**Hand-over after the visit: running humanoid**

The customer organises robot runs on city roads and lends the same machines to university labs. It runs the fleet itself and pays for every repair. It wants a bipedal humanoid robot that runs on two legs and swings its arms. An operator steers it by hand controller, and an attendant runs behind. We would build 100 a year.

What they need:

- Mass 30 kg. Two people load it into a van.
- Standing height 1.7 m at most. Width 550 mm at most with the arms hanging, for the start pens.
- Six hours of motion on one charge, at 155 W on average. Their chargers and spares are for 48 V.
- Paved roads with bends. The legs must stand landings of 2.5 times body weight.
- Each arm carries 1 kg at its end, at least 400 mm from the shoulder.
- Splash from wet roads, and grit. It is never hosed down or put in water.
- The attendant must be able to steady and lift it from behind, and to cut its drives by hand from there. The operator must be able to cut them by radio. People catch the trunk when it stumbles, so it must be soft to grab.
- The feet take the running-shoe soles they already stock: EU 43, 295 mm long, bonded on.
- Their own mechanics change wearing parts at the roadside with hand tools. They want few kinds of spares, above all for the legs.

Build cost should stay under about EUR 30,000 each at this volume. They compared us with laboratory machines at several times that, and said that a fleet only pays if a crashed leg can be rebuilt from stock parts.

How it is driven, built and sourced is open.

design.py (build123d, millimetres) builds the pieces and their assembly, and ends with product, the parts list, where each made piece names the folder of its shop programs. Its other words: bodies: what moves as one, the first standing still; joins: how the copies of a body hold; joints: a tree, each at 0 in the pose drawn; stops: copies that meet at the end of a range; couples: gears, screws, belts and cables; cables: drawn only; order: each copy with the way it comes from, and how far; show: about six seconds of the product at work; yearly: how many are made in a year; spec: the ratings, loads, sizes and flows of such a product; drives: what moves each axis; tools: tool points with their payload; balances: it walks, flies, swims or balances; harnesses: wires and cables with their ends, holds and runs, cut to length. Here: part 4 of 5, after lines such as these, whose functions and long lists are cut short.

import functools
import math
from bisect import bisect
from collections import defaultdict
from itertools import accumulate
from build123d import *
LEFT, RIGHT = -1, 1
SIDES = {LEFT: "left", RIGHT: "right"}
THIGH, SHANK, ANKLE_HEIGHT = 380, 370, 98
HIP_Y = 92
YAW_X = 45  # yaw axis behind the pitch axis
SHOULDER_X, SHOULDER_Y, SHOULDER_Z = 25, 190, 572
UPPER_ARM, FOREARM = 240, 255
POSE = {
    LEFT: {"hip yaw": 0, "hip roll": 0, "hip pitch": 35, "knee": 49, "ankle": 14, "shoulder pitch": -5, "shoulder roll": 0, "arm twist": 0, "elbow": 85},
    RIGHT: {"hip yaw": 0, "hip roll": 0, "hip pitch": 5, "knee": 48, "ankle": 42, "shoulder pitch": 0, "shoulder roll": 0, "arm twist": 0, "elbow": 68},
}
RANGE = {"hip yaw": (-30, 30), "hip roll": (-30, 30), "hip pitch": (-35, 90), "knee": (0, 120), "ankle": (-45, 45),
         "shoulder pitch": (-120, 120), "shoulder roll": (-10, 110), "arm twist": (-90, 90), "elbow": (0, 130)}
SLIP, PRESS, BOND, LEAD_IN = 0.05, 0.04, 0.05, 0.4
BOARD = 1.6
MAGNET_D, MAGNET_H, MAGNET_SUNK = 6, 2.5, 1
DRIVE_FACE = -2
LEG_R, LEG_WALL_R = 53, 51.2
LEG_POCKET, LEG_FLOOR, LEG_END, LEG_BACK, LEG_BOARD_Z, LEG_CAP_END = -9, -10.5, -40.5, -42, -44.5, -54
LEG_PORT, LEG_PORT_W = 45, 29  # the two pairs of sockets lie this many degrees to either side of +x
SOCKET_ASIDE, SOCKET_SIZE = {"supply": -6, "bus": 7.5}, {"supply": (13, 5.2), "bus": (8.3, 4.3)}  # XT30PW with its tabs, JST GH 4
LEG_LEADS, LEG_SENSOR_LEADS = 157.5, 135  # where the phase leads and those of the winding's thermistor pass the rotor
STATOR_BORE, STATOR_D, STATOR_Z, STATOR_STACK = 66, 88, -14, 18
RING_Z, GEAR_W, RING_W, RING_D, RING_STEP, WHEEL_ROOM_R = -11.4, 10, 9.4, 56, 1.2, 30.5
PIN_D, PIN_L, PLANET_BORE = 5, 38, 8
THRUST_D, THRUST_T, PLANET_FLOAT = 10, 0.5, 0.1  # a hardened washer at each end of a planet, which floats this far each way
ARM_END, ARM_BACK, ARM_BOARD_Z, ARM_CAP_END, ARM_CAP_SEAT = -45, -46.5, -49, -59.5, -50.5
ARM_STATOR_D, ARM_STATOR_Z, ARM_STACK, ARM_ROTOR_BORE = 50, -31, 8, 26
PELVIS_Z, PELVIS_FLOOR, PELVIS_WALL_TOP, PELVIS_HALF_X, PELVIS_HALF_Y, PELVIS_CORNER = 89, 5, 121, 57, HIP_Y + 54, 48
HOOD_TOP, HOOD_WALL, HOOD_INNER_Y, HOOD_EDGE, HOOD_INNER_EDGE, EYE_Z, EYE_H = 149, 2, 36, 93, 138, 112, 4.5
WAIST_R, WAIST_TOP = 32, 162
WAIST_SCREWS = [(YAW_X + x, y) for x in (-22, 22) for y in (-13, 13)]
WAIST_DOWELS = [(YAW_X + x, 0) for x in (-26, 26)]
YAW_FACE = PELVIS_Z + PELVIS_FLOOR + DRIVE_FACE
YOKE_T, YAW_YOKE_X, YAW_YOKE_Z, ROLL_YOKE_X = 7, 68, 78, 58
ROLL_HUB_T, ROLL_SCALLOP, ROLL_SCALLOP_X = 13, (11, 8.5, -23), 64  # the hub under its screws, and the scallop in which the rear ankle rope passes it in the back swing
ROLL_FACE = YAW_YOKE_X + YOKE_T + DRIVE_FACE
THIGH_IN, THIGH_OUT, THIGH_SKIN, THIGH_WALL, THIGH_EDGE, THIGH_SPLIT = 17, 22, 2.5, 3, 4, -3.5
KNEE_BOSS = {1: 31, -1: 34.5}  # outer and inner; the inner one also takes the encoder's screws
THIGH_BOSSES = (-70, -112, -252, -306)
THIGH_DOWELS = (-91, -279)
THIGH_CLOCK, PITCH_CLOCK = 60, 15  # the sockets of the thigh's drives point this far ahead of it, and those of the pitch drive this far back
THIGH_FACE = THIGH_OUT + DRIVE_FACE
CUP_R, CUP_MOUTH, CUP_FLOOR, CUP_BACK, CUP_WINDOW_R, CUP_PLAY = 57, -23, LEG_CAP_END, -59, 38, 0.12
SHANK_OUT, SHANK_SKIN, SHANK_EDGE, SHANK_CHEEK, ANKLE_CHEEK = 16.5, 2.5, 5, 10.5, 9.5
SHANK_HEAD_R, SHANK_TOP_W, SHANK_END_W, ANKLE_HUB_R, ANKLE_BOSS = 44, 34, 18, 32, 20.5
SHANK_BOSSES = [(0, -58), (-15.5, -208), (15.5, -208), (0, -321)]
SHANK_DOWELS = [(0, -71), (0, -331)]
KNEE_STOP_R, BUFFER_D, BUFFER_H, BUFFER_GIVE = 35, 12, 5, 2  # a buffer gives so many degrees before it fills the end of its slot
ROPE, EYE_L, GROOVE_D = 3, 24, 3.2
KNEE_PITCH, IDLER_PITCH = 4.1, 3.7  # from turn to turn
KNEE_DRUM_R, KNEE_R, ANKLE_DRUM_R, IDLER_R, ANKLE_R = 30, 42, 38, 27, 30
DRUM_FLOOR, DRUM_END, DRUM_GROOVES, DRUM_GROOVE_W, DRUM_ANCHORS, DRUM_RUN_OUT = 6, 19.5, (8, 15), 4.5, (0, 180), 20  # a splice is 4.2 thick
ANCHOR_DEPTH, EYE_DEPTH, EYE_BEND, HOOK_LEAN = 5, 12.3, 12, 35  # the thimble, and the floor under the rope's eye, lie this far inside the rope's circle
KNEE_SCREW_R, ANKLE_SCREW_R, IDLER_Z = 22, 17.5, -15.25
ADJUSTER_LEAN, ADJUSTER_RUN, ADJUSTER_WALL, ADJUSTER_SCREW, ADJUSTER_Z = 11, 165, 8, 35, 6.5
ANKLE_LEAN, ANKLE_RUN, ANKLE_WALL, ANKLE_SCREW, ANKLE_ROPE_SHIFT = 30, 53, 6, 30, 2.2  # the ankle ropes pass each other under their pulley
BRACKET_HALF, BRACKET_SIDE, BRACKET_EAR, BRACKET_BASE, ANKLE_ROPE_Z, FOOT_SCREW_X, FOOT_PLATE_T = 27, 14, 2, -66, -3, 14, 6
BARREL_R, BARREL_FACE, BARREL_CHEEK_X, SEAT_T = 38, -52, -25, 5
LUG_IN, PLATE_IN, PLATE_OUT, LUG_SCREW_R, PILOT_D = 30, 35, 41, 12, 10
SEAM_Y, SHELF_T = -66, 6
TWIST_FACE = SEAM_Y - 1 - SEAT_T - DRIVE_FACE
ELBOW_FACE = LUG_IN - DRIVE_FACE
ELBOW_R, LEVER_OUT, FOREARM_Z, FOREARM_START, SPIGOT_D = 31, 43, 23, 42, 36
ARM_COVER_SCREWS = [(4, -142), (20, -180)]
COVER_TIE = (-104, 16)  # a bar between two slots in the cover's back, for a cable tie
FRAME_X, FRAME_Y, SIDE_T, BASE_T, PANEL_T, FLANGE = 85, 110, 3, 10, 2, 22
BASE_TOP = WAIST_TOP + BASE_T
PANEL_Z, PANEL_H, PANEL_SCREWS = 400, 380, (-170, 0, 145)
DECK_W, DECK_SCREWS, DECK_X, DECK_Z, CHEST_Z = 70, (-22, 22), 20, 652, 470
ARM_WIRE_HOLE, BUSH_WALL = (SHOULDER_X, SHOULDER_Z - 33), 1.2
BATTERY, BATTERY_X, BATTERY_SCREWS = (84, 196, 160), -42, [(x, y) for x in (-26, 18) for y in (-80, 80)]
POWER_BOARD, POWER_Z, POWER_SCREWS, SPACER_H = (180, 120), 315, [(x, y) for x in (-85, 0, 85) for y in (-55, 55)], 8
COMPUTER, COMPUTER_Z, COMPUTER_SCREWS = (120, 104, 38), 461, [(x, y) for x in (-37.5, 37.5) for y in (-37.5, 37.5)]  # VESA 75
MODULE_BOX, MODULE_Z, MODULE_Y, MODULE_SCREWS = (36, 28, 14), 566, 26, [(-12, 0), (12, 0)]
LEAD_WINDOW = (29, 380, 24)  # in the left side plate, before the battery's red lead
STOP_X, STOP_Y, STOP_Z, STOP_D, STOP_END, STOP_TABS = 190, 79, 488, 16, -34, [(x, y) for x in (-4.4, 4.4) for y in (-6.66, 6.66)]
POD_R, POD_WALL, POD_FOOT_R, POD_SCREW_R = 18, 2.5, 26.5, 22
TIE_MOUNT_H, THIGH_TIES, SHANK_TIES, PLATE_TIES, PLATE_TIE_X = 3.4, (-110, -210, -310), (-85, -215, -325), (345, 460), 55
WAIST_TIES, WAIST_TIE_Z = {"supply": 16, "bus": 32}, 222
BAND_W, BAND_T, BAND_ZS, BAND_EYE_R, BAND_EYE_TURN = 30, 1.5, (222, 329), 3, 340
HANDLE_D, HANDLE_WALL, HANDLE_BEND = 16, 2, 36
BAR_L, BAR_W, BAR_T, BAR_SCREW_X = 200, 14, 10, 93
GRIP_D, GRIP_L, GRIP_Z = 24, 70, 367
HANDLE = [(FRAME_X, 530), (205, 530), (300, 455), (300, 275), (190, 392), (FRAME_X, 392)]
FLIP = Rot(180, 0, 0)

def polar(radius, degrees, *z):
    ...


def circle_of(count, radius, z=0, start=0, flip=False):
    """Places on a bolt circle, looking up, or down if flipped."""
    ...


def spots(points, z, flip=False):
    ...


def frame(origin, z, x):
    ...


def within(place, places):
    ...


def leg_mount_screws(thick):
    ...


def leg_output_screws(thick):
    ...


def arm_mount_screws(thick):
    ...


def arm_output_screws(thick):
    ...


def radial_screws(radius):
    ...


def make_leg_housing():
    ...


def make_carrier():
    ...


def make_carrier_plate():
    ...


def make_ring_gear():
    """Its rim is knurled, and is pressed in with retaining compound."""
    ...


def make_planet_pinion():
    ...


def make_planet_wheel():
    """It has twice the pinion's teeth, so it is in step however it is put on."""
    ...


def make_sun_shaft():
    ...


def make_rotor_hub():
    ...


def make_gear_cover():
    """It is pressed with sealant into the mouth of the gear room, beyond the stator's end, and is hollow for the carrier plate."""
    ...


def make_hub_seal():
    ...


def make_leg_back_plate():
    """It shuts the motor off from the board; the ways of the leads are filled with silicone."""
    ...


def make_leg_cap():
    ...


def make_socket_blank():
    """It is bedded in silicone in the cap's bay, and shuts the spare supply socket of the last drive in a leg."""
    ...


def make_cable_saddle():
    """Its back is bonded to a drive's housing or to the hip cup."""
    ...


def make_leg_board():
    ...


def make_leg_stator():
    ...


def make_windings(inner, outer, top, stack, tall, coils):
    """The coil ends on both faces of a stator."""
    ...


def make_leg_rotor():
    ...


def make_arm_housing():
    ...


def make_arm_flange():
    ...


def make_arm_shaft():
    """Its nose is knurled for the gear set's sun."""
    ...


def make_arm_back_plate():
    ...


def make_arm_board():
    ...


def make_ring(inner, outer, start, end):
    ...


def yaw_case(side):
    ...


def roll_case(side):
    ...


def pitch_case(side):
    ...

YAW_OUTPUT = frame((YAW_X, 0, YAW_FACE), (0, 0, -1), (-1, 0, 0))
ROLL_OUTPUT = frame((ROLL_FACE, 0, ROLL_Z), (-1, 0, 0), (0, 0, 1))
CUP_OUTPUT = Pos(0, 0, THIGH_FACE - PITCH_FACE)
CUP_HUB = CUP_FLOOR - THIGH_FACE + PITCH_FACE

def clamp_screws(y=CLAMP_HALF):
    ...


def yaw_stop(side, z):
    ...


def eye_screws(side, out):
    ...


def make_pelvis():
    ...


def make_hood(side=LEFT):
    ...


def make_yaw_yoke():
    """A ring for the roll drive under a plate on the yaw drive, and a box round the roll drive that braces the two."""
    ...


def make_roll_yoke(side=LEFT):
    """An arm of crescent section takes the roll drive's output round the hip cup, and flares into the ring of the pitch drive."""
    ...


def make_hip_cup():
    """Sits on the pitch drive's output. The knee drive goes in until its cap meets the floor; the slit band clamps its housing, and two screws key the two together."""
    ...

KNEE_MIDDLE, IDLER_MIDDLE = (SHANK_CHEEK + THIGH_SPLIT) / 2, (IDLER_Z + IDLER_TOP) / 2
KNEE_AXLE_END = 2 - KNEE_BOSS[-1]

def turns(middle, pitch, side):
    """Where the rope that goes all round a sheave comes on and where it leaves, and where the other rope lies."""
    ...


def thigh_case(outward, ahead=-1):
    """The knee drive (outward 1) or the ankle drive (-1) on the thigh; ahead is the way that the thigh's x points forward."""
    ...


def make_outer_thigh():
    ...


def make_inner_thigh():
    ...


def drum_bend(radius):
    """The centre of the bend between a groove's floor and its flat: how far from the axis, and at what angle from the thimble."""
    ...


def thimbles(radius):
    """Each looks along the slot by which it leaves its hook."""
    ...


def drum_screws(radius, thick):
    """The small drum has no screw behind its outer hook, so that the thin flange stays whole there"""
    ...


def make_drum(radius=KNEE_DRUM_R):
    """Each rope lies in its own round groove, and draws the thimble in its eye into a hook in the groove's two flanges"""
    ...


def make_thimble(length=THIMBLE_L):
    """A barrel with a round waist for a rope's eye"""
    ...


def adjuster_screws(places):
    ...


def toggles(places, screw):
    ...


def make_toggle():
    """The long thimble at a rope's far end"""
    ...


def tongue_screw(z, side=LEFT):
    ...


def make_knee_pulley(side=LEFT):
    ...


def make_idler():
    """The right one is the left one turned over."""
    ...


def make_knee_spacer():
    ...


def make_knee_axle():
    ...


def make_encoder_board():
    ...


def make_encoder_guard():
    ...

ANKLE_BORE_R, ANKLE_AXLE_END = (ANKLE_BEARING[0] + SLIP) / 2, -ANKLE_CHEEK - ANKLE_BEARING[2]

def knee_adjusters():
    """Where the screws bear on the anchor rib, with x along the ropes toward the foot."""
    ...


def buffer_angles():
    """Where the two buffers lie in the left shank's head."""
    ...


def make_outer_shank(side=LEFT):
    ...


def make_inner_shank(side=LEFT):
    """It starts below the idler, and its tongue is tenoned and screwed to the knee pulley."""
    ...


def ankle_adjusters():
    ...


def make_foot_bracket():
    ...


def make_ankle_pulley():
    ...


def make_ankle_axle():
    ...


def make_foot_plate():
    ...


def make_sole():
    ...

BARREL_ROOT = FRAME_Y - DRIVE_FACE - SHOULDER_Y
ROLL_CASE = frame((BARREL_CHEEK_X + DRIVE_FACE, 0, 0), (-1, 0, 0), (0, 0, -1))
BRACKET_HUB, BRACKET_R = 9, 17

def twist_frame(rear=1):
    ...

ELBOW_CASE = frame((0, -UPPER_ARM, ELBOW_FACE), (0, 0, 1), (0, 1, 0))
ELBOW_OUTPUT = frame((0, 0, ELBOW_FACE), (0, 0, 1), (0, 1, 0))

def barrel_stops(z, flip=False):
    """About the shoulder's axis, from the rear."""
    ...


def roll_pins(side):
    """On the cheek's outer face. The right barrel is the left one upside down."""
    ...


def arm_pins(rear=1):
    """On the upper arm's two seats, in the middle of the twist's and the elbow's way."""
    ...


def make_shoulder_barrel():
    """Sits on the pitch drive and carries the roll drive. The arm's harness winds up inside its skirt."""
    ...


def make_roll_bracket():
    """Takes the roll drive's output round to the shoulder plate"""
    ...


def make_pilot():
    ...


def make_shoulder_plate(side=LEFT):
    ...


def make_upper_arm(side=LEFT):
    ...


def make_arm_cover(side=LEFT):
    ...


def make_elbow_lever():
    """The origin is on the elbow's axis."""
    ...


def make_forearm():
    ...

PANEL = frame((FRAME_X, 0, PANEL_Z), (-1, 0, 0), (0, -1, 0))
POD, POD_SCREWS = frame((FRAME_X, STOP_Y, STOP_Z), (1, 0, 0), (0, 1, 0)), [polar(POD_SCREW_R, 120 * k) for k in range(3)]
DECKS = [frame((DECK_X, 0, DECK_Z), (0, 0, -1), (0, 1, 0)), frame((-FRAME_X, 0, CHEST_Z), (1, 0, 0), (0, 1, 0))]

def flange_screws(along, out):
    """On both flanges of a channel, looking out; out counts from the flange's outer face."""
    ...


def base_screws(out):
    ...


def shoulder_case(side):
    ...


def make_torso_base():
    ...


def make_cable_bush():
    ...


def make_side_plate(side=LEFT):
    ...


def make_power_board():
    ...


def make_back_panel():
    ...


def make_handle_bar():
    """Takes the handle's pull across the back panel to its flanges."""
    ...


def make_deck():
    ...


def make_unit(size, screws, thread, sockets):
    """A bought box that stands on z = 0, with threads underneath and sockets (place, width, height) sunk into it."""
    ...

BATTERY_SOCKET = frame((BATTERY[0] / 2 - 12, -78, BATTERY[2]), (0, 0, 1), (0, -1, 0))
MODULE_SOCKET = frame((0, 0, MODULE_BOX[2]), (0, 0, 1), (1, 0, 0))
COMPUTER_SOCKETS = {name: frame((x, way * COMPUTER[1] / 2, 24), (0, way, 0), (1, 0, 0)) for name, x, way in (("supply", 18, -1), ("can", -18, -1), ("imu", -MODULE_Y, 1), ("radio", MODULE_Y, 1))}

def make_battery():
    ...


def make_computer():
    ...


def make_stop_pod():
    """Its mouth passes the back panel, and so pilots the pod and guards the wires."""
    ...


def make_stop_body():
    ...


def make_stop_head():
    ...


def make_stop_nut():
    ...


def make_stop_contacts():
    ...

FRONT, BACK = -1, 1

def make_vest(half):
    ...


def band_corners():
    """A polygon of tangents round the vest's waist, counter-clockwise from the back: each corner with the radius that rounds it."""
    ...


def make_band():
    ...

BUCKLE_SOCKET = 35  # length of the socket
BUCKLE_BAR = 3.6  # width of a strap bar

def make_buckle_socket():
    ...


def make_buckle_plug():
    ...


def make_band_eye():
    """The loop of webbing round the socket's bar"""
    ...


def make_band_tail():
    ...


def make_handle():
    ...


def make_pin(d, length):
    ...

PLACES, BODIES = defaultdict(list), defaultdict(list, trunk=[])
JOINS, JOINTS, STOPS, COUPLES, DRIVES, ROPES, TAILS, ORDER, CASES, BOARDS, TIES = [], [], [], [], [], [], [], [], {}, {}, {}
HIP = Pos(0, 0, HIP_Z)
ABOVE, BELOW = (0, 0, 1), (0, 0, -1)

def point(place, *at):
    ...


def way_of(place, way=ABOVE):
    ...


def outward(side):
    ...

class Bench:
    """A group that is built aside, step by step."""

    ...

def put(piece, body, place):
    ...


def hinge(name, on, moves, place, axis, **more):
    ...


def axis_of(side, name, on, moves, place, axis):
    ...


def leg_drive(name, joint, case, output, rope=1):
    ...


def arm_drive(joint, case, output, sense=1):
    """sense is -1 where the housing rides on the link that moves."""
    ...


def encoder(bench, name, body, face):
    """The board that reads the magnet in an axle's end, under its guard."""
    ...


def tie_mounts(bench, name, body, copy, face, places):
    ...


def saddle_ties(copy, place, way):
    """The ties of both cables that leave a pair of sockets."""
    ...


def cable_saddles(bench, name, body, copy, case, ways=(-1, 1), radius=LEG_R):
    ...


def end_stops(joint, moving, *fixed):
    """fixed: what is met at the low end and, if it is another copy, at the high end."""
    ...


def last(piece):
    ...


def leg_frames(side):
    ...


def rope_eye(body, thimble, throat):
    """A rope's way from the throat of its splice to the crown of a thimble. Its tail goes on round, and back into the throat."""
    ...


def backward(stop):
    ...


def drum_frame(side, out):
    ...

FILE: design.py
def lay_ropes(side):
    """Two ropes for the knee, crossed in the thigh, and two for the ankle, over the idler and crossed in the shank. Angles count from the rear, upward."""
    _, thigh, shank, foot = leg_frames(side)
    seats = {"hip": ("thigh", thigh), "knee": ("thigh", thigh * Pos(0, -THIGH)), "shank": ("shank", shank), "ankle": ("shank", shank * Pos(0, -SHANK)),
             "foot": ("foot", foot), "knee drum": ("knee drum", thigh), "ankle drum": ("ankle drum", thigh)}

    def on(seat, radius, angle, z, sense, run=0):
        (link, place), way = seats[seat], Vector(polar(1, angle + sense * 90))
        x, y, _ = Vector(polar(radius, angle)) + way * run
        return [f"{SIDES[side]} {link}", point(place, -side * x, y, z), way_of(place, (-side * way.X, way.Y, 0))]

    def wrap(seat, radius, start, end, z, to=None):
        count = math.ceil(abs(end - start) / 40)
        return [on(seat, radius, start + (end - start) * k / count, z + ((z if to is None else to) - z) * k / count, math.copysign(1, end - start)) for k in range(count + 1)]

    def from_drum(name, out, sense, leaves):
        groove, radius = int(sense * side * out < 0), KNEE_DRUM_R if out > 0 else ANKLE_DRUM_R
        z = out * (THIGH_FACE - DRUM_GROOVES[groove])
        drum, (x, y) = drum_frame(side, out), polar(*drum_bend(radius))
        way, onward = 1 - 2 * groove, on(name, radius, 90 - sense * 18, z, sense)
        bend = drum * Pos(way * x, y, DRUM_GROOVES[groove]) * Rot(0, 0, 90 - way * 70)
        throat = [onward[0], point(bend, EYE_BEND + ROPE / 2, 0), way_of(bend, (0, way, 0))]
        eye = rope_eye(throat[0], drum * thimbles(radius)[groove], backward(throat))
        return [*map(backward, eye[::-1]), throat, onward, on(name, radius, 90 + sense * 20, z, sense), *wrap("hip", radius, 90 + sense * 70, leaves, z)]

    def to_toggle(seat, radius, angle, sense, toggle):
        x, y, z = (seats[seat][1].inverse() * toggle).position
        throat = on(seat, radius, angle, z, sense, math.sqrt(x * x + y * y - radius * radius) - EYE_L)
        return [throat, *rope_eye(throat[0], toggle, throat)]

    def to_shank(angle, z, sense):
        return [on("shank", KNEE_R, angle, z, sense), *to_toggle("shank", KNEE_R, angle, sense, shank * toggles(knee_adjusters(), ADJUSTER_SCREW)[side * sense > 0])]

    def to_foot(sense):
        z, leaves, toggle = ANKLE_ROPE_Z + side * sense * ANKLE_ROPE_SHIFT, 270 - sense * ANKLE_LEAN, foot * toggles(ankle_adjusters(), ANKLE_SCREW)[side * sense < 0]
        return [*wrap("ankle", ANKLE_R, 270 - sense * (90 + lower), 270 - sense * 80, z), on("foot", ANKLE_R, leaves, z, sense), *to_toggle("foot", ANKLE_R, leaves, sense, toggle)]

    cross, lean, lower = (math.degrees(math.asin(v)) for v in ((KNEE_DRUM_R + KNEE_R) / THIGH, (ANKLE_DRUM_R - IDLER_R) / THIGH, (IDLER_R + ANKLE_R) / SHANK))
    knee_z, idler_z = turns(KNEE_MIDDLE, KNEE_PITCH, side), turns(IDLER_MIDDLE, IDLER_PITCH, side)
    for through in (
        [*from_drum("knee drum", 1, -1, -cross), *wrap("knee", KNEE_R, 180 - cross, 186, knee_z[2]), *to_shank(180 + ADJUSTER_LEAN, knee_z[2], 1)],
        [*from_drum("knee drum", 1, 1, 180 + cross), *wrap("knee", KNEE_R, cross, -245, knee_z[0], knee_z[1]), *to_shank(-ADJUSTER_LEAN, knee_z[1], -1)],
        [*from_drum("ankle drum", -1, -1, -lean), *wrap("knee", IDLER_R, -lean, -240, idler_z[0], idler_z[1]), on("shank", IDLER_R, -lower, idler_z[1], -1), *to_foot(1)],
        [*from_drum("ankle drum", -1, 1, 180 + lean), on("knee", IDLER_R, 180 + lean, idler_z[2], 1), on("shank", IDLER_R, 180 + lower, idler_z[2], 1), *to_foot(-1)],
    ):
        ROPES.append({"d": ROPE, "finish": "black plastic", "through": through})


def build_foot(side, shank_body):
    name, place = f"{SIDES[side]} foot", leg_frames(side)[3]
    ground = place * outward(side).inverse()
    bench = Bench(name)
    bracket = bench.fit("Foot bracket", name, place)
    axle = bench.fit("Ankle axle", name, place, ABOVE, join=(bracket, "press"))
    bench.fit("Sensor magnet", name, place * Pos(0, 0, ANKLE_AXLE_END + MAGNET_SUNK), BELOW, join=(axle, "glue"))
    pulley = bench.fit("Ankle pulley", name, place, BELOW)
    bench.fit("Dowel 4x16", name, place, BELOW, circle_of(3, ANKLE_SCREW_R, -8, 30), (pulley, "press"))
    bench.screws("Countersunk screw M4x16", name, place, circle_of(3, ANKLE_SCREW_R, ANKLE_CHEEK - 0.5, 90))
    adjusters(bench, name, place, ankle_adjusters(), ANKLE_SCREW)
    under = ground * Pos(0, 0, BRACKET_BASE - FOOT_PLATE_T)
    plate = bench.fit("Foot plate", name, under, BELOW)
    bench.screws("Countersunk screw M6x12", name, under, circle_of(2, FOOT_SCREW_X, flip=True))
    bench.fit("Sole", name, ground, BELOW, join=(plate, "glue"))
    end_stops(axis_of(side, "ankle", shank_body, name, place, (0, 1, 0)), bracket, f"{SIDES[side].title()} outer shank half-1")
    return bench, axle


def adjusters(bench, body, base, places, screw):
    """Each toggle goes in with its rope's eye on it."""
    bench.fit("Rope toggle", body, base, BELOW, toggles(places, screw))
    bench.screws(f"Cap screw M4x{screw}", body, base, adjuster_screws(places), travel=screw + 2)


def build_shank(side, thigh_body):
    name, idling, place = f"{SIDES[side]} shank", f"{SIDES[side]} idler", leg_frames(side)[2]
    ankle, bench = place * Pos(0, -SHANK), Bench(name)
    foot, ankle_axle = build_foot(side, name)
    outer = bench.fit(f"{SIDES[side].title()} outer shank half", name, place)
    adjusters(bench, name, place, knee_adjusters(), ADJUSTER_SCREW)
    buffers = [polar(KNEE_STOP_R, 90 - side * (angle - 90)) for angle in buffer_angles()]
    pads = bench.fit("Knee buffer", name, place, ABOVE, spots(buffers, SHANK_OUT - BUFFER_H), (outer, "glue"), travel=15)
    bench.fit("Dowel 4x12", name, place, BELOW, spots(SHANK_DOWELS, -5), (outer, "press"))
    hub = Bench(f"{name} hub")
    pulley = hub.fit(f"{SIDES[side].title()} knee pulley", name, place)
    axle = hub.fit("Knee axle", name, place, ABOVE, join=(pulley, "press"))
    hub.fit("Sensor magnet", name, place * Pos(0, 0, KNEE_AXLE_END + MAGNET_SUNK), BELOW, join=(axle, "glue"))
    wheel = Bench(idling)
    seat = place * Pos(0, 0, 2 * IDLER_MIDDLE) * FLIP if side == RIGHT else place
    idler = wheel.fit("Knee idler", idling, seat)
    wheel.bearing("Bearing 3807", seat * Pos(0, 0, IDLER_Z), BELOW, (idling, idler), (name, pulley, "glue"))
    hub.take(wheel, place, BELOW)
    hub.fit("Knee spacer", name, place, BELOW)
    bench.take(hub, place, BELOW)
    bench.screws("Countersunk screw M5x16", name, place, circle_of(6, KNEE_SCREW_R, SHANK_OUT))
    bench.bearing("Bearing 6904", ankle * Pos(0, 0, ANKLE_CHEEK), BELOW, (name, outer), (foot.name, ankle_axle))
    bench.take(foot, place, BELOW, 120)
    lid = Bench(f"{name} inner half")
    inner = lid.fit(f"{SIDES[side].title()} inner shank half", name, place)
    lid.bearing("Bearing 6904", ankle * Pos(0, 0, -ANKLE_CHEEK) * FLIP, BELOW, (name, inner), (foot.name, ankle_axle))
    bench.take(lid, place, BELOW)
    bench.screws("Countersunk screw M4x25", name, place, spots(SHANK_BOSSES, SHANK_OUT), travel=40)
    bench.screws("Countersunk screw M5x25", name, place, tongue_screw(SHANK_OUT, side), travel=40)
    encoder(bench, f"{SIDES[side]} ankle", name, ankle * Pos(0, 0, -ANKLE_BOSS) * FLIP)
    tie_mounts(bench, name, name, inner, place * frame((0, 0, -SHANK_OUT), BELOW, (-1, 0, 0)), SHANK_TIES)
    end_stops(axis_of(side, "knee", thigh_body, name, place, (0, -1, 0)), f"Outer thigh half-{len(PLACES['Knee axle'])}", *pads)
    hinge(idling, name, idling, place * Pos(0, 0, IDLER_Z), (0, 1, 0))
    return bench, axle


def build_thigh_half(side, out, axle):
    """The outer half with the knee drive, or the inner one with the ankle drive."""
    body, place = f"{SIDES[side]} thigh", leg_frames(side)[1]
    axis, piece, radius, pulley = ("knee", "Outer thigh half", KNEE_DRUM_R, KNEE_R) if out > 0 else ("ankle", "Inner thigh half", ANKLE_DRUM_R, ANKLE_R)
    name, rope = f"{SIDES[side]} {axis}", pulley / radius
    case, output = place * thigh_case(out, side), drum_frame(side, out)
    joint, bench = hinge(f"{name} drum", body, f"{name} drum", case, (0, 1, 0)), Bench(f"{name} side of the thigh")
    half = bench.fit(piece, body, place)
    bench.take(leg_drive(name, joint, case, output, rope), case, BELOW)
    if out < 0:
        spare = case * Rot(0, 0, -side * LEG_PORT) * Pos(0, -side * SOCKET_ASIDE["supply"])
        bench.fit("Socket blank", body, spare, (1, 0, 0), join=(last("Leg drive cap"), "glue"), travel=15)
    bench.screws("Countersunk screw M4x12", body, case, leg_mount_screws(THIGH_OUT - THIGH_IN))
    bench.fit(f"{axis.title()} drum", joint["moves"], output, ABOVE)
    bench.screws("Countersunk screw M4x12", joint["moves"], output, drum_screws(radius, DRUM_FLOOR))
    for thimble in within(output, thimbles(radius)):
        bench.fit("Rope thimble", joint["moves"], thimble, (1, 0, 0), travel=16)
    bench.bearing("Bearing 6005", place * frame((0, -THIGH, out * THIGH_IN), (0, 0, out), (1, 0, 0)), BELOW, (body, half), (f"{SIDES[side]} shank", axle))
    COUPLES.append({"follows": joint["name"], "drive": name, "ratio": out * rope, "cable": True})
    return bench, half


def build_leg(side):
    name, place = f"{SIDES[side]} thigh", leg_frames(side)[1]
    shank, axle = build_shank(side, name)
    outer, _ = build_thigh_half(side, 1, axle)
    inner, inner_half = build_thigh_half(side, -1, axle)
    DRIVES[-1]["with"] = f"{SIDES[side]} knee"  # the ankle ropes pass the knee
    inner.fit("Dowel 4x12", name, place, ABOVE, spots([(0, y) for y in THIGH_DOWELS], THIGH_SPLIT - 7), (inner_half, "press"))
    bench = Bench(f"{SIDES[side]} leg")
    bench.take(outer)
    bench.take(shank, place, BELOW, 120)
    bench.take(inner, place, BELOW, 120)
    bench.screws("Bright cap screw M4x30", name, place, spots([(0, y) for y in THIGH_BOSSES], THIGH_OUT - 4), travel=45)
    lay_ropes(side)  # a worn rope is unhooked at both ends and draws the new one in, with the limb closed
    encoder(bench, f"{SIDES[side]} knee", name, place * Pos(0, -THIGH, -KNEE_BOSS[-1]) * FLIP)
    tie_mounts(bench, name, name, inner_half, place * frame((0, 0, -THIGH_OUT), BELOW, (-1, 0, 0)), THIGH_TIES)
    return bench


def build_hip(side):
    """The roll yoke with the roll and pitch drives, and the cup that takes the leg."""
    hip, thigh, *_ = leg_frames(side)
    yawing, rolling, pitching = (f"{SIDES[side]} {link}" for link in ("yaw yoke", "roll yoke", "thigh"))
    cup = thigh * thigh_case(1, side)
    roll = axis_of(side, "hip roll", yawing, rolling, hip * ROLL_OUTPUT, (side, 0, 0))
    pitch = axis_of(side, "hip pitch", rolling, pitching, hip * pitch_case(side), (0, 1, 0))
    lower = Bench(rolling)
    yoke = lower.fit(f"{SIDES[side].title()} roll yoke", rolling, hip)
    lower.take(leg_drive(pitch["name"], pitch, hip * pitch_case(side), cup * CUP_OUTPUT), hip * pitch_case(side), BELOW)
    lower.screws("Countersunk screw M4x14", rolling, hip * pitch_case(side), leg_mount_screws(YOKE_T))
    lower.fit("Hip cup", pitching, cup, ABOVE, travel=130)
    lower.screws("Countersunk screw M4x16", pitching, cup * CUP_OUTPUT, leg_output_screws(CUP_HUB))
    cable_saddles(lower, pitch["name"], rolling, last("Leg drive housing"), hip * pitch_case(side))
    cable_saddles(lower, f"{SIDES[side]} knee", pitching, last("Hip cup"), cup, [side], CUP_R)
    end_stops(roll, yoke, last("Yaw yoke"))
    end_stops(pitch, last("Hip cup"), yoke)
    return lower, leg_drive(roll["name"], roll, hip * roll_case(side), hip * ROLL_OUTPUT)


def build_pelvis(bench):
    pelvis = bench.fit("Pelvis", "trunk", HIP)
    bench.fit("Dowel 5x16", "trunk", HIP, ABOVE, spots(WAIST_DOWELS, WAIST_TOP - 9), (pelvis, "press"))
    pins = bench.fit("Dowel 6x10", "trunk", HIP, BELOW, [yaw_stop(side, PELVIS_Z + PELVIS_FLOOR - 10.2) for side in SIDES], (pelvis, "press"))
    for (side, name), pin in zip(SIDES.items(), pins):
        hip, thigh, *_ = leg_frames(side)
        yaw = axis_of(side, "hip yaw", "trunk", f"{name} yaw yoke", hip * YAW_OUTPUT, (0, 0, -side))
        bench.take(leg_drive(yaw["name"], yaw, hip * yaw_case(side), hip * YAW_OUTPUT), HIP, ABOVE)
        bench.screws("Countersunk screw M4x12", "trunk", hip * yaw_case(side), leg_mount_screws(PELVIS_FLOOR))
        end_stops(yaw, bench.fit("Yaw yoke", yaw["moves"], hip, BELOW), pin)
        bench.screws("Cap screw M4x20", yaw["moves"], hip * YAW_OUTPUT, leg_output_screws(YAW_FACE - YAW_YOKE_Z))
        lower, roll_drive = build_hip(side)
        bench.take(roll_drive, HIP, (1, 0, 0))
        bench.screws("Countersunk screw M4x14", yaw["moves"], hip * roll_case(side), leg_mount_screws(YOKE_T))
        cable_saddles(bench, f"{name} hip roll", yaw["moves"], last("Leg drive housing"), hip * roll_case(side))
        TIES[yaw["name"], -side] = saddle_ties(f"{name.title()} hood-1", hip * yaw_case(side) * Rot(0, 0, -side * LEG_PORT) * Pos(PELVIS_HALF_X, 0), -side)
        bench.take(lower, HIP, (-1, 0, 0), 150)
        bench.screws("Countersunk screw M4x20", lower.name, hip * ROLL_OUTPUT, leg_output_screws(ROLL_HUB_T))
        bench.take(build_leg(side))
        bench.steps[-1]["path"] = [[0, -33 * side, 0], [-600, 0, 0]]
        bench.screws("Cap screw M4x20", f"{name} thigh", thigh * thigh_case(1, side), clamp_screws())
        bench.screws("Countersunk screw M4x8", f"{name} thigh", thigh * thigh_case(1, side), radial_screws(CUP_R), travel=12)


def arm_frames(side):
    pose = POSE[side]
    upper = HIP * Pos(SHOULDER_X, side * SHOULDER_Y, SHOULDER_Z) * outward(side) * Rot(0, 0, side * pose["shoulder pitch"])
    return upper * Rot(0, 0, 90 + 90 * side), upper, upper * Pos(0, -UPPER_ARM) * Rot(0, 0, side * pose["elbow"])


def build_arm(bench, side):
    name, hand = SIDES[side], SIDES[side].title()
    barrel, upper, fore = arm_frames(side)
    pitching, rolling, twisting, bending = (f"{name} {link}" for link in ("barrel", "shoulder", "upper arm", "forearm"))
    case, root, roll_at, twist_at, elbow_at = HIP * shoulder_case(side), barrel * Pos(0, 0, BARREL_ROOT), barrel * ROLL_CASE, upper * twist_frame(-side), upper * ELBOW_CASE
    pitch = axis_of(side, "shoulder pitch", "trunk", pitching, case, (0, 1, 0))
    roll = axis_of(side, "shoulder roll", pitching, rolling, roll_at, way_of(upper, (-1, 0, 0)))
    twist = axis_of(side, "arm twist", rolling, twisting, twist_at, way_of(upper, (0, -side, 0)))
    elbow = axis_of(side, "elbow", twisting, bending, elbow_at, (0, 1, 0))
    bench.take(arm_drive(pitch, case, root))
    bench.steps[-1]["path"] = [[0, -8 * side, 0], [0, 0, 150]]
    bench.screws("Countersunk screw M3x8", "trunk", case, arm_mount_screws(SIDE_T))
    bench.screws("Bright cap screw M4x6", "trunk", case * Rot(0, 0, -90 * side), barrel_stops(DRIVE_FACE + SIDE_T))
    turret = Bench(pitching)
    skirt = turret.fit("Shoulder barrel", pitching, barrel)
    pins = turret.fit("Dowel 5x10", pitching, barrel, (-1, 0, 0), [pin * Pos(0, 0, -SEAT_T) for pin in roll_pins(side)], (skirt, "press"))
    bench.take(turret, barrel, ABOVE, 60)
    end_stops(pitch, skirt, *[copy for copy in BODIES["trunk"] if "M4x6" in copy][-2:][::side])
    bench.screws("Cap screw M3x35", pitching, root, arm_output_screws(BARREL_FACE - BARREL_ROOT), travel=120)
    bench.take(arm_drive(roll, roll_at, roll_at), roll_at, BELOW, 120)
    bench.screws("Countersunk screw M3x10", pitching, roll_at, arm_mount_screws(SEAT_T))
    lug = Bench(f"{name} roll bracket")  # the pilot is pressed in aside, with the lug flat on an anvil
    bracket = lug.fit("Roll bracket", rolling, barrel)
    lug.fit("Shoulder pilot", rolling, barrel, ABOVE, join=(bracket, "press"))
    bench.take(lug, barrel, (-1, 0, 0), 120)
    bench.screws("Countersunk screw M3x16", rolling, roll_at, arm_output_screws(BRACKET_HUB))
    end_stops(roll, bracket, *pins)
    tie_mounts(bench, f"{name} shoulder", pitching, last("Arm drive cap"), roll_at * Pos(0, 0, ARM_CAP_END) * FLIP * Rot(0, 0, 90 - 40 * side), [1])
    arm = Bench(f"{name} arm")
    blade = arm.fit(f"{hand} upper arm", twisting, upper)
    pins = [arm.fit("Dowel 5x10", twisting, upper * pin * Pos(0, 0, -SEAT_T), ABOVE, join=(blade, "press")) for pin in arm_pins(-side)]
    arm.take(arm_drive(twist, twist_at, twist_at, -1), twist_at, BELOW, 220)
    arm.screws("Countersunk screw M3x10", twisting, twist_at, arm_mount_screws(SEAT_T))
    arm.take(arm_drive(elbow, elbow_at, fore * ELBOW_OUTPUT), elbow_at, BELOW)
    arm.screws("Countersunk screw M3x10", twisting, elbow_at, arm_mount_screws(SEAT_T))
    end_stops(twist, pins[0], arm.fit(f"{hand} shoulder plate", rolling, upper, (0, 1, 0)))
    arm.screws("Cap screw M3x16", rolling, twist_at, arm_output_screws(SEAM_Y + SHELF_T - TWIST_FACE), travel=120)
    lever = arm.fit("Elbow lever", bending, fore, ABOVE)
    end_stops(elbow, lever, pins[1])
    arm.screws("Bright cap screw M3x12", bending, fore * ELBOW_OUTPUT, arm_output_screws(LEVER_OUT - 4 - ELBOW_FACE))
    arm.fit("Forearm", bending, fore * frame((0, -FOREARM_START, FOREARM_Z), (0, -1, 0), (1, 0, 0)), ABOVE, join=(lever, "glue"))
    shell, screws = Bench(f"{name} arm cover"), [(-side * x, y) for x, y in ARM_COVER_SCREWS]
    cover = shell.fit(f"{hand} arm cover", twisting, upper)
    shell.screws("Insert M3", twisting, upper, spots(screws, LUG_IN), (cover, "press"))
    arm.take(shell, upper, BELOW)
    arm.screws("Countersunk screw M3x8", twisting, upper, spots(screws, LUG_IN + 3))
    return arm


def build_stop():
    bench, stop = Bench("stop pod"), UNITS["Stop button"]
    pod = bench.fit("Stop pod", "trunk", HIP * POD)
    bench.screws("Insert M3", "trunk", HIP * POD, spots(POD_SCREWS, 0, flip=True), (pod, "press"))
    bench.step([put("Stop button body", "trunk", stop), put("Stop button head", "stop button", stop)], stop, ABOVE)
    bench.fit("Stop button nut", "trunk", stop * Pos(0, 0, 2 - POD_WALL), BELOW, travel=120)
    block = Bench("wired stop contacts")
    block.fit("Stop button contacts", "trunk", stop)
    bench.take(block, stop, BELOW, 120)
    JOINTS.append({"name": "stop", "type": "slide", "on": "trunk", "moves": "stop button", "at": point(stop, 0, 0, 5), "axis": way_of(stop, BELOW), "range": [0, 4],
                   "holds_by": ["Stop button body-1", "Stop button head-1"]})
    return bench


def build_torso(bench):
    """The base is dowelled and screwed to the waist while nothing stands over its screws."""
    base = Bench("torso base")
    base.fit("Torso base", "trunk", HIP)
    base.fit("Battery", "trunk", UNITS["Battery"], ABOVE)
    base.screws("Cap screw M5x20", "trunk", UNITS["Battery"], spots(BATTERY_SCREWS, -BASE_T, flip=True))
    bench.take(base, HIP, ABOVE)
    bench.screws("Cap screw M6x20", "trunk", HIP, spots(WAIST_SCREWS, BASE_TOP))
    for side in SIDES:
        plate = bench.fit(f"{SIDES[side].title()} side plate", "trunk", HIP * Pos(0, side * (FRAME_Y + SIDE_T / 2) + SIDE_T / 2) * outward(LEFT), (0, 0, -side))
        bench.fit("Cable bush", "trunk", HIP * Pos(ARM_WIRE_HOLE[0], side * FRAME_Y, ARM_WIRE_HOLE[1]) * outward(side), ABOVE, join=(plate, "glue"), travel=15)
        tie_mounts(bench, f"{SIDES[side]} plate", "trunk", plate, HIP * Pos(PLATE_TIE_X, side * FRAME_Y) * outward(-side), PLATE_TIES)
        tie_mounts(bench, f"{SIDES[side]} barrel", "trunk", plate, HIP * Pos(SHOULDER_X, side * FRAME_Y) * outward(-side), [ARM_WIRE_HOLE[1] - 15])
    panel = channel("Back panel", HIP * PANEL, PANEL_SCREWS)
    power = HIP * PANEL * Pos(0, POWER_Z - PANEL_Z)
    panel.fit("Standoff M3x10", "trunk", power, BELOW, spots(POWER_SCREWS, 0), ("Back panel-1", "press"))
    panel.fit("Power board", "trunk", power * Pos(0, 0, PANEL_T + SPACER_H), ABOVE)
    panel.screws("Cap screw M3x8", "trunk", power, spots(POWER_SCREWS, PANEL_T + SPACER_H + BOARD))
    for piece, screw, holes in (("Computer", "Button screw M4x8", COMPUTER_SCREWS), ("Inertial unit", "Cap screw M3x8", MODULE_SCREWS), ("Radio receiver", "Cap screw M3x8", MODULE_SCREWS)):
        panel.fit(piece, "trunk", UNITS[piece], ABOVE)
        panel.screws(screw, "trunk", UNITS[piece], spots(holes, -PANEL_T, flip=True))
    for _, z in (HANDLE[0], HANDLE[-1]):
        panel.fit("Handle bar", "trunk", HIP * PANEL * Pos(0, z - PANEL_Z, PANEL_T), ABOVE)
        panel.screws("Button screw M4x8", "trunk", HIP * PANEL * Pos(0, z - PANEL_Z), circle_of(2, BAR_SCREW_X, flip=True))
    for side, name in SIDES.items():
        for kind, y in WAIST_TIES.items():
            tie_mounts(panel, f"{name} waist {kind}", "trunk", "Back panel-1", HIP * PANEL * Pos(-side * y, 0, PANEL_T), [WAIST_TIE_Z - PANEL_Z])
    panel.take(build_stop(), HIP * POD, ABOVE)
    panel.screws("Cap screw M3x8", "trunk", HIP * POD, spots(POD_SCREWS, -PANEL_T, flip=True))
    tie_mounts(panel, "stop loop", "trunk", "Back panel-1", HIP * PANEL * Pos(-STOP_Y, 0, PANEL_T), [STOP_Z - 45 - PANEL_Z])
    bench.take(panel, HIP, (1, 0, 0))
    bench.screws("Button screw M4x10", "trunk", HIP, base_screws(SIDE_T))
    bench.screws("Button screw M4x8", "trunk", HIP * PANEL, flange_screws(PANEL_SCREWS, SIDE_T))

def channel(piece, place, screws):
    bench = Bench(f"{piece.lower()} {len(PLACES[piece]) + 1}")
    sheet = bench.fit(piece, "trunk", place)
    bench.screws("Clinch nut M4", "trunk", place, [p * FLIP for p in flange_screws(screws, -PANEL_T)], (sheet, "press"))
    return bench


def dress(bench):
    back = bench.fit("Vest back", "trunk", HIP, (1, 0, 0), travel=220)
    grip = Bench("handle")
    handle = grip.fit("Handle", "trunk", HIP)
    grip.fit("Grip", "trunk", HIP * Pos(HANDLE[2][0], 0, GRIP_Z), join=(handle, "glue"))
    grip.steps[-1]["along"] = handle
    ends = [frame((x, 0, z), (-1, 0, 0), (0, 1, 0)) for x, z in (HANDLE[0], HANDLE[-1])]
    grip.screws("Tube insert M6", "trunk", HIP, ends, (handle, "press"))
    bench.take(grip, HIP, (1, 0, 0), 150)
    bench.screws("Button screw M6x25", "trunk", HIP, [end * Pos(0, 0, PANEL_T + BAR_T) for end in ends])
    front = bench.fit("Vest front", "trunk", HIP, (-1, 0, 0), join=(back, "glue"), travel=220)
    for z in BAND_ZS:
        band = bench.fit("Band", "trunk", HIP * Pos(0, 0, z), join=(front, "tie"))
        bench.steps[-1]["in_place"] = "wound"
        closing = HIP * Pos(band_corners()[0][0].X + BAND_T, 0, z + BAND_W / 2)
        socket, plug = (put(f"Buckle {half}", "trunk", closing * frame((0, 0, 0), (1, 0, 0), (0, -1, 0))) for half in ("socket", "plug"))
        bench.step([socket, plug], closing, (1, 0, 0), 25)
        eye = bench.fit("Band eye", "trunk", closing * Pos(BAND_EYE_R + BAND_T - 0.1, BUCKLE_SOCKET - BUCKLE_BAR / 2, -BAND_W / 2) * Rot(0, 0, 135), join=(band, "sew"))
        bench.steps[-1]["in_place"] = "threaded"
        JOINS.append([eye, socket, "tie"])
        bench.fit("Band tail", "trunk", closing * Pos(0, -12.6) * outward(LEFT), (1, 0, 0), join=(band, "sew"))


UNITS = {"Computer": HIP * PANEL * Pos(0, COMPUTER_Z - PANEL_Z, PANEL_T), "Battery": HIP * Pos(BATTERY_X, 0, BASE_TOP),
         "Inertial unit": HIP * PANEL * Pos(-MODULE_Y, MODULE_Z - PANEL_Z, PANEL_T), "Radio receiver": HIP * PANEL * Pos(MODULE_Y, MODULE_Z - PANEL_Z, PANEL_T),
         "Stop button": HIP * POD * Pos(0, 0, STOP_X - FRAME_X)}


def build_robot():
    robot = Bench("robot")
    build_pelvis(robot)
    for side in SIDES:
        robot.fit(f"{SIDES[side].title()} hood", "trunk", HIP, ABOVE, travel=90)
        robot.screws("Button screw M3x10", "trunk", HIP, eye_screws(side, HOOD_WALL + EYE_H))
    build_torso(robot)
    arms = {side: build_arm(robot, side) for side in SIDES}
    for deck in DECKS:
        robot.take(channel("Deck", HIP * deck, DECK_SCREWS), HIP * deck, BELOW)
        robot.screws("Button screw M4x8", "trunk", HIP * deck, flange_screws(DECK_SCREWS, SIDE_T))
    dress(robot)
    for side, arm in arms.items():
        upper = arm_frames(side)[1]
        robot.take(arm, upper, ABOVE, 120)
        robot.screws("Bright cap screw M3x8", f"{SIDES[side]} shoulder", upper, circle_of(6, LUG_SCREW_R, PLATE_OUT - 3))
    ORDER.extend(robot.steps)


build_robot()


# ---------------------------------------------------------------- wiring

HARNESSES = []
POWER, FRAMED, SHOULDERED = "Power board-1", "Button screw M4x10-6", last("Countersunk screw M3x16")
# Free lengths of each run, from plug or hold to the next
LENGTHS = {"leg motor": [31, 20], "thermistor": [33, 15], "arm motor": [5], "battery": [115], "computer supply": [75], "buses": [75], "serial": [65], "stop loop": [100, 125],
           "waist supply": [70, 110], "yaw supply": [12, 102, 8], "roll supply": [8, 183, 8], "pitch supply": [8, 187, 12], "thigh supply": [60, 57, 60],
           "waist bus": [55, 125], "yaw bus": [20, 109, 16], "roll bus": [16, 148, 16], "pitch bus": [16, 152, 20], "thigh bus": [68, 57, 68],
           "knee encoder": [93, 101, 101, 53], "ankle encoder": [123, 131, 111, 24],
           "shoulder": [115, 116, 115], "barrel": [75, 345], "upper arm": [55, 165, 55], "elbow": [115]}


def harness(name, ends, way, wires, kind=None, holds=None, after=None, **run):
    """way: the points and holds between the two ends. wires: net, pin at each end, size and colour, amps."""
    lengths = iter(LENGTHS[kind or name])
    via = ["a", next(lengths), *(item for stop in way for item in ([stop, next(lengths)] if isinstance(stop, str) else [stop])), "b"]
    HARNESSES.append({"name": name.capitalize(), "ends": dict(zip("ab", ends)), "holds": holds or {}, "runs": [{"via": via, **run}], **({"after": after} if after else {}),
                      "wires": [[net, f"a.{first}", f"b.{second}", wire, amps] for net, first, second, wire, amps in wires]})


def socket(board, number, keyed="label and length"):
    return {"board": board, "ref": f"J{number}", "keyed": keyed}


def outlet(copy, by, place, **more):
    return {"on": copy, "by": by, "at": point(place), "out": way_of(place), "row": way_of(place, (1, 0, 0)), **more}


def stuck(by, copy, place, at, along):
    return {"by": by, "on": copy, "at": point(place, *at), "along": way_of(place, along)}


def pin_to_pin(cores, sources=None):
    """sources: the nets' names at the first end, where they differ."""
    return [(net if source in (None, net) else f"{source}>{net}", pin, pin, wire, amps) for pin, ((net, wire, amps), source) in enumerate(zip(cores, sources or [None] * len(cores)), 1)]


LEG_SUPPLY = [("GND", "AWG16 silicone black", 12), ("+48V", "AWG16 silicone red", 12)]
LEG_BUS = [("+12V", "AWG26 silicone red", 0.3), ("CANH", "AWG26 silicone yellow", 0.05), ("CANL", "AWG26 silicone green", 0.05), ("GND", "AWG26 silicone black", 0.3)]
ARM_BUS = [("+48V", "AWG24 silicone red", 2.4), ("GND", "AWG24 silicone black", 2.4), ("CANH", "AWG26 silicone yellow", 0.05), ("CANL", "AWG26 silicone green", 0.05)]


def wire_motors():
    phases = lambda wire, amps: pin_to_pin([(phase, f"{wire} {colour}", amps) for phase, colour in zip("ABC", ("yellow", "red", "blue"))])
    sensor = pin_to_pin([(net, "AWG30 PTFE white", 0.001) for net in ("WINDING", "GND")])
    for name, case in CASES.items():
        pads = lambda ref, **more: {"board": case["board"], "ref": ref, "after": case["board"], **more}
        lay = lambda what, ends, way, wires, kind, holds=None: harness(f"{name} {what}", ends, way, wires, kind, holds, case["windings"], cover="bonded", dressed=True)
        if case["housing"].startswith("Arm"):
            lead = outlet(case["windings"], "lead", case["place"] * frame((-20.5, 0, ARM_STATOR_Z - ARM_STACK - 4), BELOW, (0, 1, 0)), pitch=4.2)
            lay("motor", [lead, pads("J3")], [], phases("AWG24 PTFE", 3.4), "arm motor")
            continue
        for what, kind, angle, ref, wires, pitch in (("motor", "leg motor", LEG_LEADS, "J5", phases("AWG18 PTFE", 10), 1.8), ("thermistor", "thermistor", LEG_SENSOR_LEADS, "J6", sensor, 0.8)):
            slot, wall = case["place"] * Rot(0, 0, angle), LEG_WALL_R - pitch / 2 - 0.2
            lead = outlet(case["windings"], "lead", slot * frame((STATOR_D / 2 - 1.5, 0, LEG_FLOOR - 1.6), (1, 0, 0), (0, -1, 0)), pitch=pitch)
            holds = {"wall": stuck("glue", case["housing"], slot, (wall, 0, LEG_END + 3), BELOW) | {"row": lead["row"]}}
            way = [point(slot, wall, 0, LEG_FLOOR - 1.6), "wall", point(slot, wall, 0, LEG_BACK - 0.5)]
            lay(what, [lead, pads(ref, out=way_of(slot, (1, 0, 0.3)))], way, wires, kind, holds)


def wire_leg(side):
    hip, thigh, shank, _ = leg_frames(side)
    name, bus = SIDES[side], 1 if side == LEFT else 2
    hung = f"Countersunk screw M4x8-{2 * bus}"

    def port(axis, sense, signal):
        """sense: the sign of the sockets' angle on the left leg."""
        return socket(CASES[f"{name} {axis}"]["board"], 2 + sense * side + signal)

    at_hip = lambda *points: [point(hip, x, side * out, z) for x, out, z in points]
    at_thigh = lambda radius, ahead, out: (*polar(radius, side * ahead - 90), out)
    swung, rear = LEG_PORT - PITCH_CLOCK - POSE[side]["hip pitch"], THIGH_CLOCK - LEG_PORT
    # From driver to driver the bus has no ground core, so that no motor current returns through it
    for signal, (kind, cores, sources, cover) in enumerate((("supply", LEG_SUPPLY, ["GND", f"LIMB{bus}"], "braid"), ("bus", LEG_BUS[:3], ["LOGIC", f"CAN{bus}H", f"CAN{bus}L"], "twisted"))):
        aside, front = SOCKET_ASIDE[kind], THIGH_CLOCK + LEG_PORT + SOCKET_ASIDE[kind]

        def lay(what, ends, way, holds, sources=None):
            harness(f"{name} {what} {kind}", ends, way, pin_to_pin(cores, sources), f"{what} {kind}", holds, hung, cover=cover)

        def cross(what, first, second, loop):
            holds = {tie: TIES[f"{name} {axis}", -sense * side][kind] for tie, (axis, sense) in (("tie 1", first), ("tie 2", second))}
            lay(what, [port(*first, signal), port(*second, signal)], ["tie 1", *loop, "tie 2"], holds)

        holds = TIES[f"{name} waist {kind}"]
        lay("waist", [socket(POWER, 2 * bus + signal) | {"after": FRAMED}, port("hip yaw", -1, signal)], [*holds, *at_hip((YAW_X - aside, 16 - HIP_Y, 168))], holds, sources)
        cross("yaw", ("hip yaw", 1), ("hip roll", 1), at_hip((131, aside, 127), (ROLL_FACE + 54, -12 - aside, 93)))
        cross("roll", ("hip roll", -1), ("hip pitch", -1), at_hip((ROLL_FACE + 48, 93, 22 - aside), (93, 133, aside - 38)))
        cross("pitch", ("hip pitch", 1), ("knee", -1), [point(thigh, *at_thigh(96, swung + aside, 127)), point(thigh, *at_thigh(98, rear - aside, 75))])
        holds = {axis: stuck("tape", CASES[f"{name} {axis}"]["housing"], thigh, at_thigh(LEG_R + 3.5 - 1.7 * signal, front, out), BELOW) for axis, out in (("knee", 28), ("ankle", -28))}
        lay("thigh", [port("knee", 1, signal), port("ankle", -1, signal)], [point(thigh, *at_thigh(70, front, 59)), "knee", "ankle", point(thigh, *at_thigh(70, front, -59))], holds)
    wires = pin_to_pin(LEG_BUS)
    holds = TIES[f"{name} thigh"]
    harness(f"{name} knee encoder", [port("ankle", 1, 1), socket(BOARDS[f"{name} knee"], 2)], holds, wires, "knee encoder", holds, cover="twisted")
    holds = TIES[f"{name} shank"]
    way = [point(shank, side * 22, -45, -48), *holds]
    harness(f"{name} ankle encoder", [socket(BOARDS[f"{name} knee"], 1), socket(BOARDS[f"{name} ankle"], 2)], way, wires, "ankle encoder", holds, cover="twisted")


def wire_arm(side):
    barrel, upper, _ = arm_frames(side)
    name, bus = SIDES[side], 3 if side == LEFT else 4
    port = lambda axis, number: socket(CASES[f"{name} {axis}"]["board"], number if side == LEFT else 3 - number)
    lay = lambda what, ends, way, sources=None, **more: harness(f"{name} {what}", ends, way, pin_to_pin(ARM_BUS, sources), what, **more)
    at_arm = lambda *points: [point(upper, -side * rear, up, out) for rear, up, out in points]
    holds = TIES[f"{name} plate"]
    lay("shoulder", [socket(POWER, 3 + bus), port("shoulder pitch", 1)], [point(HIP, 45, side * 80, 285), *holds], [f"LIMB{bus}", "GND", f"CAN{bus}H", f"CAN{bus}L"],
        holds=holds, after=SHOULDERED, cover="twisted")
    turns = 630 + POSE[side]["shoulder pitch"]
    coil = [polar(25, -90 - turns * k / 14) for k in range(1, 14)]
    holds = TIES[f"{name} barrel"]
    way = [*holds, point(HIP, SHOULDER_X, side * (FRAME_Y + 2), ARM_WIRE_HOLE[1]), *(point(HIP, SHOULDER_X + x, side * (117 + 0.7 * k), SHOULDER_Z + z) for k, (x, z) in enumerate(coil))]
    lay("barrel", [port("shoulder pitch", 2), port("shoulder roll", 1)], [*way, point(barrel, 26, 0, BARREL_FACE - 2)], holds=holds, after=SHOULDERED, cover="twisted")
    holds = TIES[f"{name} shoulder"] | {"tie 2": {"tie": f"{name.title()} arm cover-1", "at": at_arm((43, *COVER_TIE))[0], "along": way_of(upper, (0, -1, 0))}}
    way = [*at_arm((38, 16, -24)), "tie 1", *at_arm((60, -50, 30)), "tie 2", *at_arm((50, -124, 6))]
    lay("upper arm", [port("shoulder roll", 2), port("arm twist", 1)], way, holds=holds, cover="twisted")
    lay("elbow", [port("arm twist", 2), port("elbow", 2)], at_arm((35, -137, 6), (24, -160, -6), (8, -190, -18)), after=f"Forearm-{bus - 2}", cover="twisted")


def wire_torso():
    computer = lambda name, by: outlet("Computer-1", by, UNITS["Computer"] * COMPUTER_SOCKETS[name], keyed="label and length")
    harness("battery", [outlet("Battery-1", "XT60", UNITS["Battery"] * BATTERY_SOCKET), socket(POWER, 1)], [point(HIP, 0, -90, 384), point(HIP, LEAD_WINDOW[0], -84, 380)],
            pin_to_pin([("GND", "AWG12 silicone black", 20), ("BATTERY", "AWG12 silicone red", 20)]), after=FRAMED)
    harness("computer supply", [socket(POWER, 8), computer("supply", "JST XH 2")], [point(HIP, 48, -18, 368)],
            pin_to_pin([("COMPUTER", "AWG22 silicone red", 2.1), ("GND", "AWG22 silicone black", 2.1)]), after=FRAMED, cover="twisted")
    harness("buses", [socket(POWER, 9), computer("can", "JST GH 10")], [point(HIP, 48, 17, 368)],
            pin_to_pin([(f"CAN{bus}{line}", f"AWG28 silicone {colour}", 0.05) for bus in range(1, 5) for line, colour in (("H", "yellow"), ("L", "green"))]
                       + [("PERMIT", "AWG28 silicone white", 0.01), ("RUNNING", "AWG28 silicone blue", 0.01)]), after=FRAMED, cover="twisted")
    serial = pin_to_pin([(net, f"AWG28 silicone {colour}", 0.1) for net, colour in (("+5V", "red"), ("TX>RX", "white"), ("RX>TX", "blue"), ("GND", "black"))])
    for name, piece in (("imu", "Inertial unit"), ("radio", "Radio receiver")):
        harness(piece, [computer(name, "JST GH 4"), outlet(f"{piece}-1", "JST GH 4", UNITS[piece] * MODULE_SOCKET, keyed="label and length")], [point(UNITS[piece], 0, -16, 32)],
                serial, "serial", after=FRAMED, cover="twisted")
    tabs = outlet("Stop button contacts-1", "solder", UNITS["Stop button"] * frame((STOP_TABS[-1][0], 0, STOP_END), BELOW, (0, 1, 0)), pitch=2 * STOP_TABS[-1][1])
    holds = {name: tie | {"after": tie["tie"]} for name, tie in TIES["stop loop"].items()}
    # Both wires are soldered and sleeved on the bench, go into the pod with the contact block, and are plugged in once the panel is in the frame
    harness("stop loop", [socket(POWER, 10) | {"after": FRAMED}, tabs], [*holds, point(HIP * POD, 0, -8, -8), point(HIP * POD, 0, -4, 20)],
            pin_to_pin([("LOOP", "AWG24 silicone red", 0.2), ("COILS", "AWG24 silicone yellow", 0.2)]), holds=holds, after=tabs["on"], cover="twisted")


def wire_robot():
    wire_motors()
    wire_torso()
    for side in SIDES:
        wire_leg(side)
        wire_arm(side)


wire_robot()


# One side through a stride, from touch-down, in the order of RANGE; the other side is half a stride ahead.
STRIDE = [(0, 0, 35, 49, 14, -28, 6, 0, 68), (0, -1, 30, 54.5, 24.5, -12, 6, 0, 74), (-1, -1, 19, 52.5, 33.5, 14, 6, -3, 86),
          (-2, 0, 5, 48, 42, 30, 6, -6, 95), (0, 2, 15, 114, 10, 14, 6, -3, 86), (2, 2, 60, 92, 14, -12, 6, 0, 74)]
TURN = {LEFT: (0, 0, 30, 54.5, 24.5, 0, 20, 10, 60), RIGHT: (22, 14, 50, 85, 25, 20, 80, 70, 105)}
WAVE = {LEFT: (-10, 0, 30, 54.5, 24.5, 0, 20, 25, 60), RIGHT: (10, 8, 30, 54.5, 24.5, 20, 80, 70, 50)}


def posture(angles, seconds, **more):
    return {"move": {f"{SIDES[side]} {axis}": angle - POSE[side][axis] for side in SIDES for axis, angle in zip(RANGE, angles[side])}, "seconds": seconds, **more}


SHOW = [*(posture({LEFT: STRIDE[k % 6], RIGHT: STRIDE[(k + 3) % 6]}, 0.2, steady=True) for k in range(1, 20)),
        posture(TURN, 0.9), posture(WAVE, 0.5), posture(TURN, 0.5), posture({side: POSE[side].values() for side in SIDES}, 0.9)]


def copies(piece, name):
    return [place * piece for place in PLACES[name]]


if __name__ == "__main__":
    assembly = Compound(children=[
        *copies(make_pelvis(), "Pelvis"),  # Pelvis
        *copies(make_hood(LEFT), "Left hood"),  # Left hood
        *copies(make_hood(RIGHT), "Right hood"),  # Right hood
        *copies(make_yaw_yoke(), "Yaw yoke"),  # Yaw yoke
        *copies(make_roll_yoke(LEFT), "Left roll yoke"),  # Left roll yoke
        *copies(make_roll_yoke(RIGHT), "Right roll yoke"),  # Right roll yoke
        *copies(make_hip_cup(), "Hip cup"),  # Hip cup
        *copies(make_outer_thigh(), "Outer thigh half"),  # Outer thigh half
        *copies(make_inner_thigh(), "Inner thigh half"),  # Inner thigh half
        *copies(make_drum(KNEE_DRUM_R), "Knee drum"),  # Knee drum
        *copies(make_drum(ANKLE_DRUM_R), "Ankle drum"),  # Ankle drum
        *copies(make_thimble(), "Rope thimble"),  # Rope thimble
        *copies(make_toggle(), "Rope toggle"),  # Rope toggle
        *copies(make_knee_pulley(LEFT), "Left knee pulley"),  # Left knee pulley
        *copies(make_knee_pulley(RIGHT), "Right knee pulley"),  # Right knee pulley
        *copies(make_idler(), "Knee idler"),  # Knee idler
        *copies(make_knee_spacer(), "Knee spacer"),  # Knee spacer
        *copies(make_knee_axle(), "Knee axle"),  # Knee axle
        *copies(make_outer_shank(LEFT), "Left outer shank half"),  # Left outer shank half
        *copies(make_outer_shank(RIGHT), "Right outer shank half"),  # Right outer shank half
        *copies(make_inner_shank(LEFT), "Left inner shank half"),  # Left inner shank half
        *copies(make_inner_shank(RIGHT), "Right inner shank half"),  # Right inner shank half
        *copies(make_encoder_board(), "Joint encoder board"),  # Joint encoder board
        *copies(make_encoder_guard(), "Encoder guard"),  # Encoder guard
        *copies(make_foot_bracket(), "Foot bracket"),  # Foot bracket
        *copies(make_ankle_pulley(), "Ankle pulley"),  # Ankle pulley
        *copies(make_ankle_axle(), "Ankle axle"),  # Ankle axle
        *copies(make_foot_plate(), "Foot plate"),  # Foot plate
        *copies(make_sole(), "Sole"),  # Sole
        *copies(make_ring(0, BUFFER_D / 2, 0, BUFFER_H), "Knee buffer"),  # Knee buffer
        *copies(make_shoulder_barrel(), "Shoulder barrel"),  # Shoulder barrel
        *copies(make_roll_bracket(), "Roll bracket"),  # Roll bracket
        *copies(make_pilot(), "Shoulder pilot"),  # Shoulder pilot
        *copies(make_shoulder_plate(LEFT), "Left shoulder plate"),  # Left shoulder plate
        *copies(make_shoulder_plate(RIGHT), "Right shoulder plate"),  # Right shoulder plate
        *copies(make_upper_arm(LEFT), "Left upper arm"),  # Left upper arm
        *copies(make_upper_arm(RIGHT), "Right upper arm"),  # Right upper arm
        *copies(make_arm_cover(LEFT), "Left arm cover"),  # Left arm cover
        *copies(make_arm_cover(RIGHT), "Right arm cover"),  # Right arm cover
        *copies(make_elbow_lever(), "Elbow lever"),  # Elbow lever
        *copies(make_forearm(), "Forearm"),  # Forearm
        *copies(make_torso_base(), "Torso base"),  # Torso base
        *copies(make_side_plate(LEFT), "Left side plate"),  # Left side plate
        *copies(make_side_plate(RIGHT), "Right side plate"),  # Right side plate
        *copies(make_back_panel(), "Back panel"),  # Back panel
        *copies(make_cable_bush(), "Cable bush"),  # Cable bush
        *copies(make_handle_bar(), "Handle bar"),  # Handle bar
        *copies(make_deck(), "Deck"),  # Deck
        *copies(make_power_board(), "Power board"),  # Power board
        *copies(make_battery(), "Battery"),  # Battery
        *copies(make_computer(), "Computer"),  # Computer
        *copies(make_unit(MODULE_BOX, MODULE_SCREWS, 3, [(MODULE_SOCKET, 7, 5)]), "Inertial unit"),  # Inertial unit
        *copies(make_unit(MODULE_BOX, MODULE_SCREWS, 3, [(MODULE_SOCKET, 7, 5)]), "Radio receiver"),  # Radio receiver
        *copies(make_stop_pod(), "Stop pod"),  # Stop pod
        *copies(make_stop_body(), "Stop button body"),  # Stop button body
        *copies(make_stop_head(), "Stop button head"),  # Stop button head
        *copies(make_stop_nut(), "Stop button nut"),  # Stop button nut
        *copies(make_stop_contacts(), "Stop button contacts"),  # Stop button contacts
        *copies(make_vest(FRONT), "Vest front"),  # Vest front
        *copies(make_vest(BACK), "Vest back"),  # Vest back
        *copies(make_band(), "Band"),  # Band
        *copies(make_band_eye(), "Band eye"),  # Band eye
        *copies(make_band_tail(), "Band tail"),  # Band tail
        *copies(make_buckle_socket(), "Buckle socket"),  # Buckle socket
        *copies(make_buckle_plug(), "Buckle plug"),  # Buckle plug
        *copies(make_handle(), "Handle"),  # Handle
        *copies(make_ring(3, HANDLE_D / 2 - HANDLE_WALL + PRESS, -18, 0), "Tube insert M6"),  # Tube insert M6
        *copies(make_leg_housing(), "Leg drive housing"),  # Leg drive housing
        *copies(make_carrier(), "Planet carrier"),  # Planet carrier
        *copies(make_carrier_plate(), "Carrier plate"),  # Carrier plate
        *copies(make_ring_gear(), "Ring gear"),  # Ring gear
        *copies(make_planet_pinion(), "Planet pinion"),  # Planet pinion
        *copies(make_planet_wheel(), "Planet wheel"),  # Planet wheel
        *copies(make_sun_shaft(), "Sun shaft"),  # Sun shaft
        *copies(make_rotor_hub(), "Rotor hub"),  # Rotor hub
        *copies(make_gear_cover(), "Gear cover"),  # Gear cover
        *copies(make_hub_seal(), "Hub seal"),  # Hub seal
        *copies(make_leg_back_plate(), "Leg drive back plate"),  # Leg drive back plate
        *copies(make_leg_board(), "Leg driver board"),  # Leg driver board
        *copies(make_leg_cap(), "Leg drive cap"),  # Leg drive cap
        *copies(make_socket_blank(), "Socket blank"),  # Socket blank
        *copies(make_cable_saddle(), "Cable saddle"),  # Cable saddle
        *copies(make_pin(PIN_D, PIN_L), "Planet pin"),  # Planet pin
        *copies(make_ring((PIN_D + SLIP) / 2, THRUST_D / 2, 0, THRUST_T), "Thrust washer"),  # Thrust washer
        *copies(make_ring(PIN_D / 2 + 0.02, PLANET_BORE / 2, 0.1 - GEAR_W, -0.1), "Needle cage"),  # Needle cage
        *copies(make_leg_stator(), "Leg motor stator"),  # Leg motor stator
        *copies(make_windings(STATOR_BORE / 2 + 3.2, STATOR_D / 2 - 1.5, STATOR_Z, STATOR_STACK, 2.8, 36), "Leg motor windings"),  # Leg motor windings
        *copies(make_leg_rotor(), "Leg motor rotor"),  # Leg motor rotor
        *copies(make_arm_housing(), "Arm drive housing"),  # Arm drive housing
        *copies(make_arm_flange(), "Arm drive flange"),  # Arm drive flange
        *copies(make_arm_shaft(), "Arm rotor shaft"),  # Arm rotor shaft
        *copies(make_arm_back_plate(), "Arm drive back plate"),  # Arm drive back plate
        *copies(make_arm_board(), "Arm driver board"),  # Arm driver board
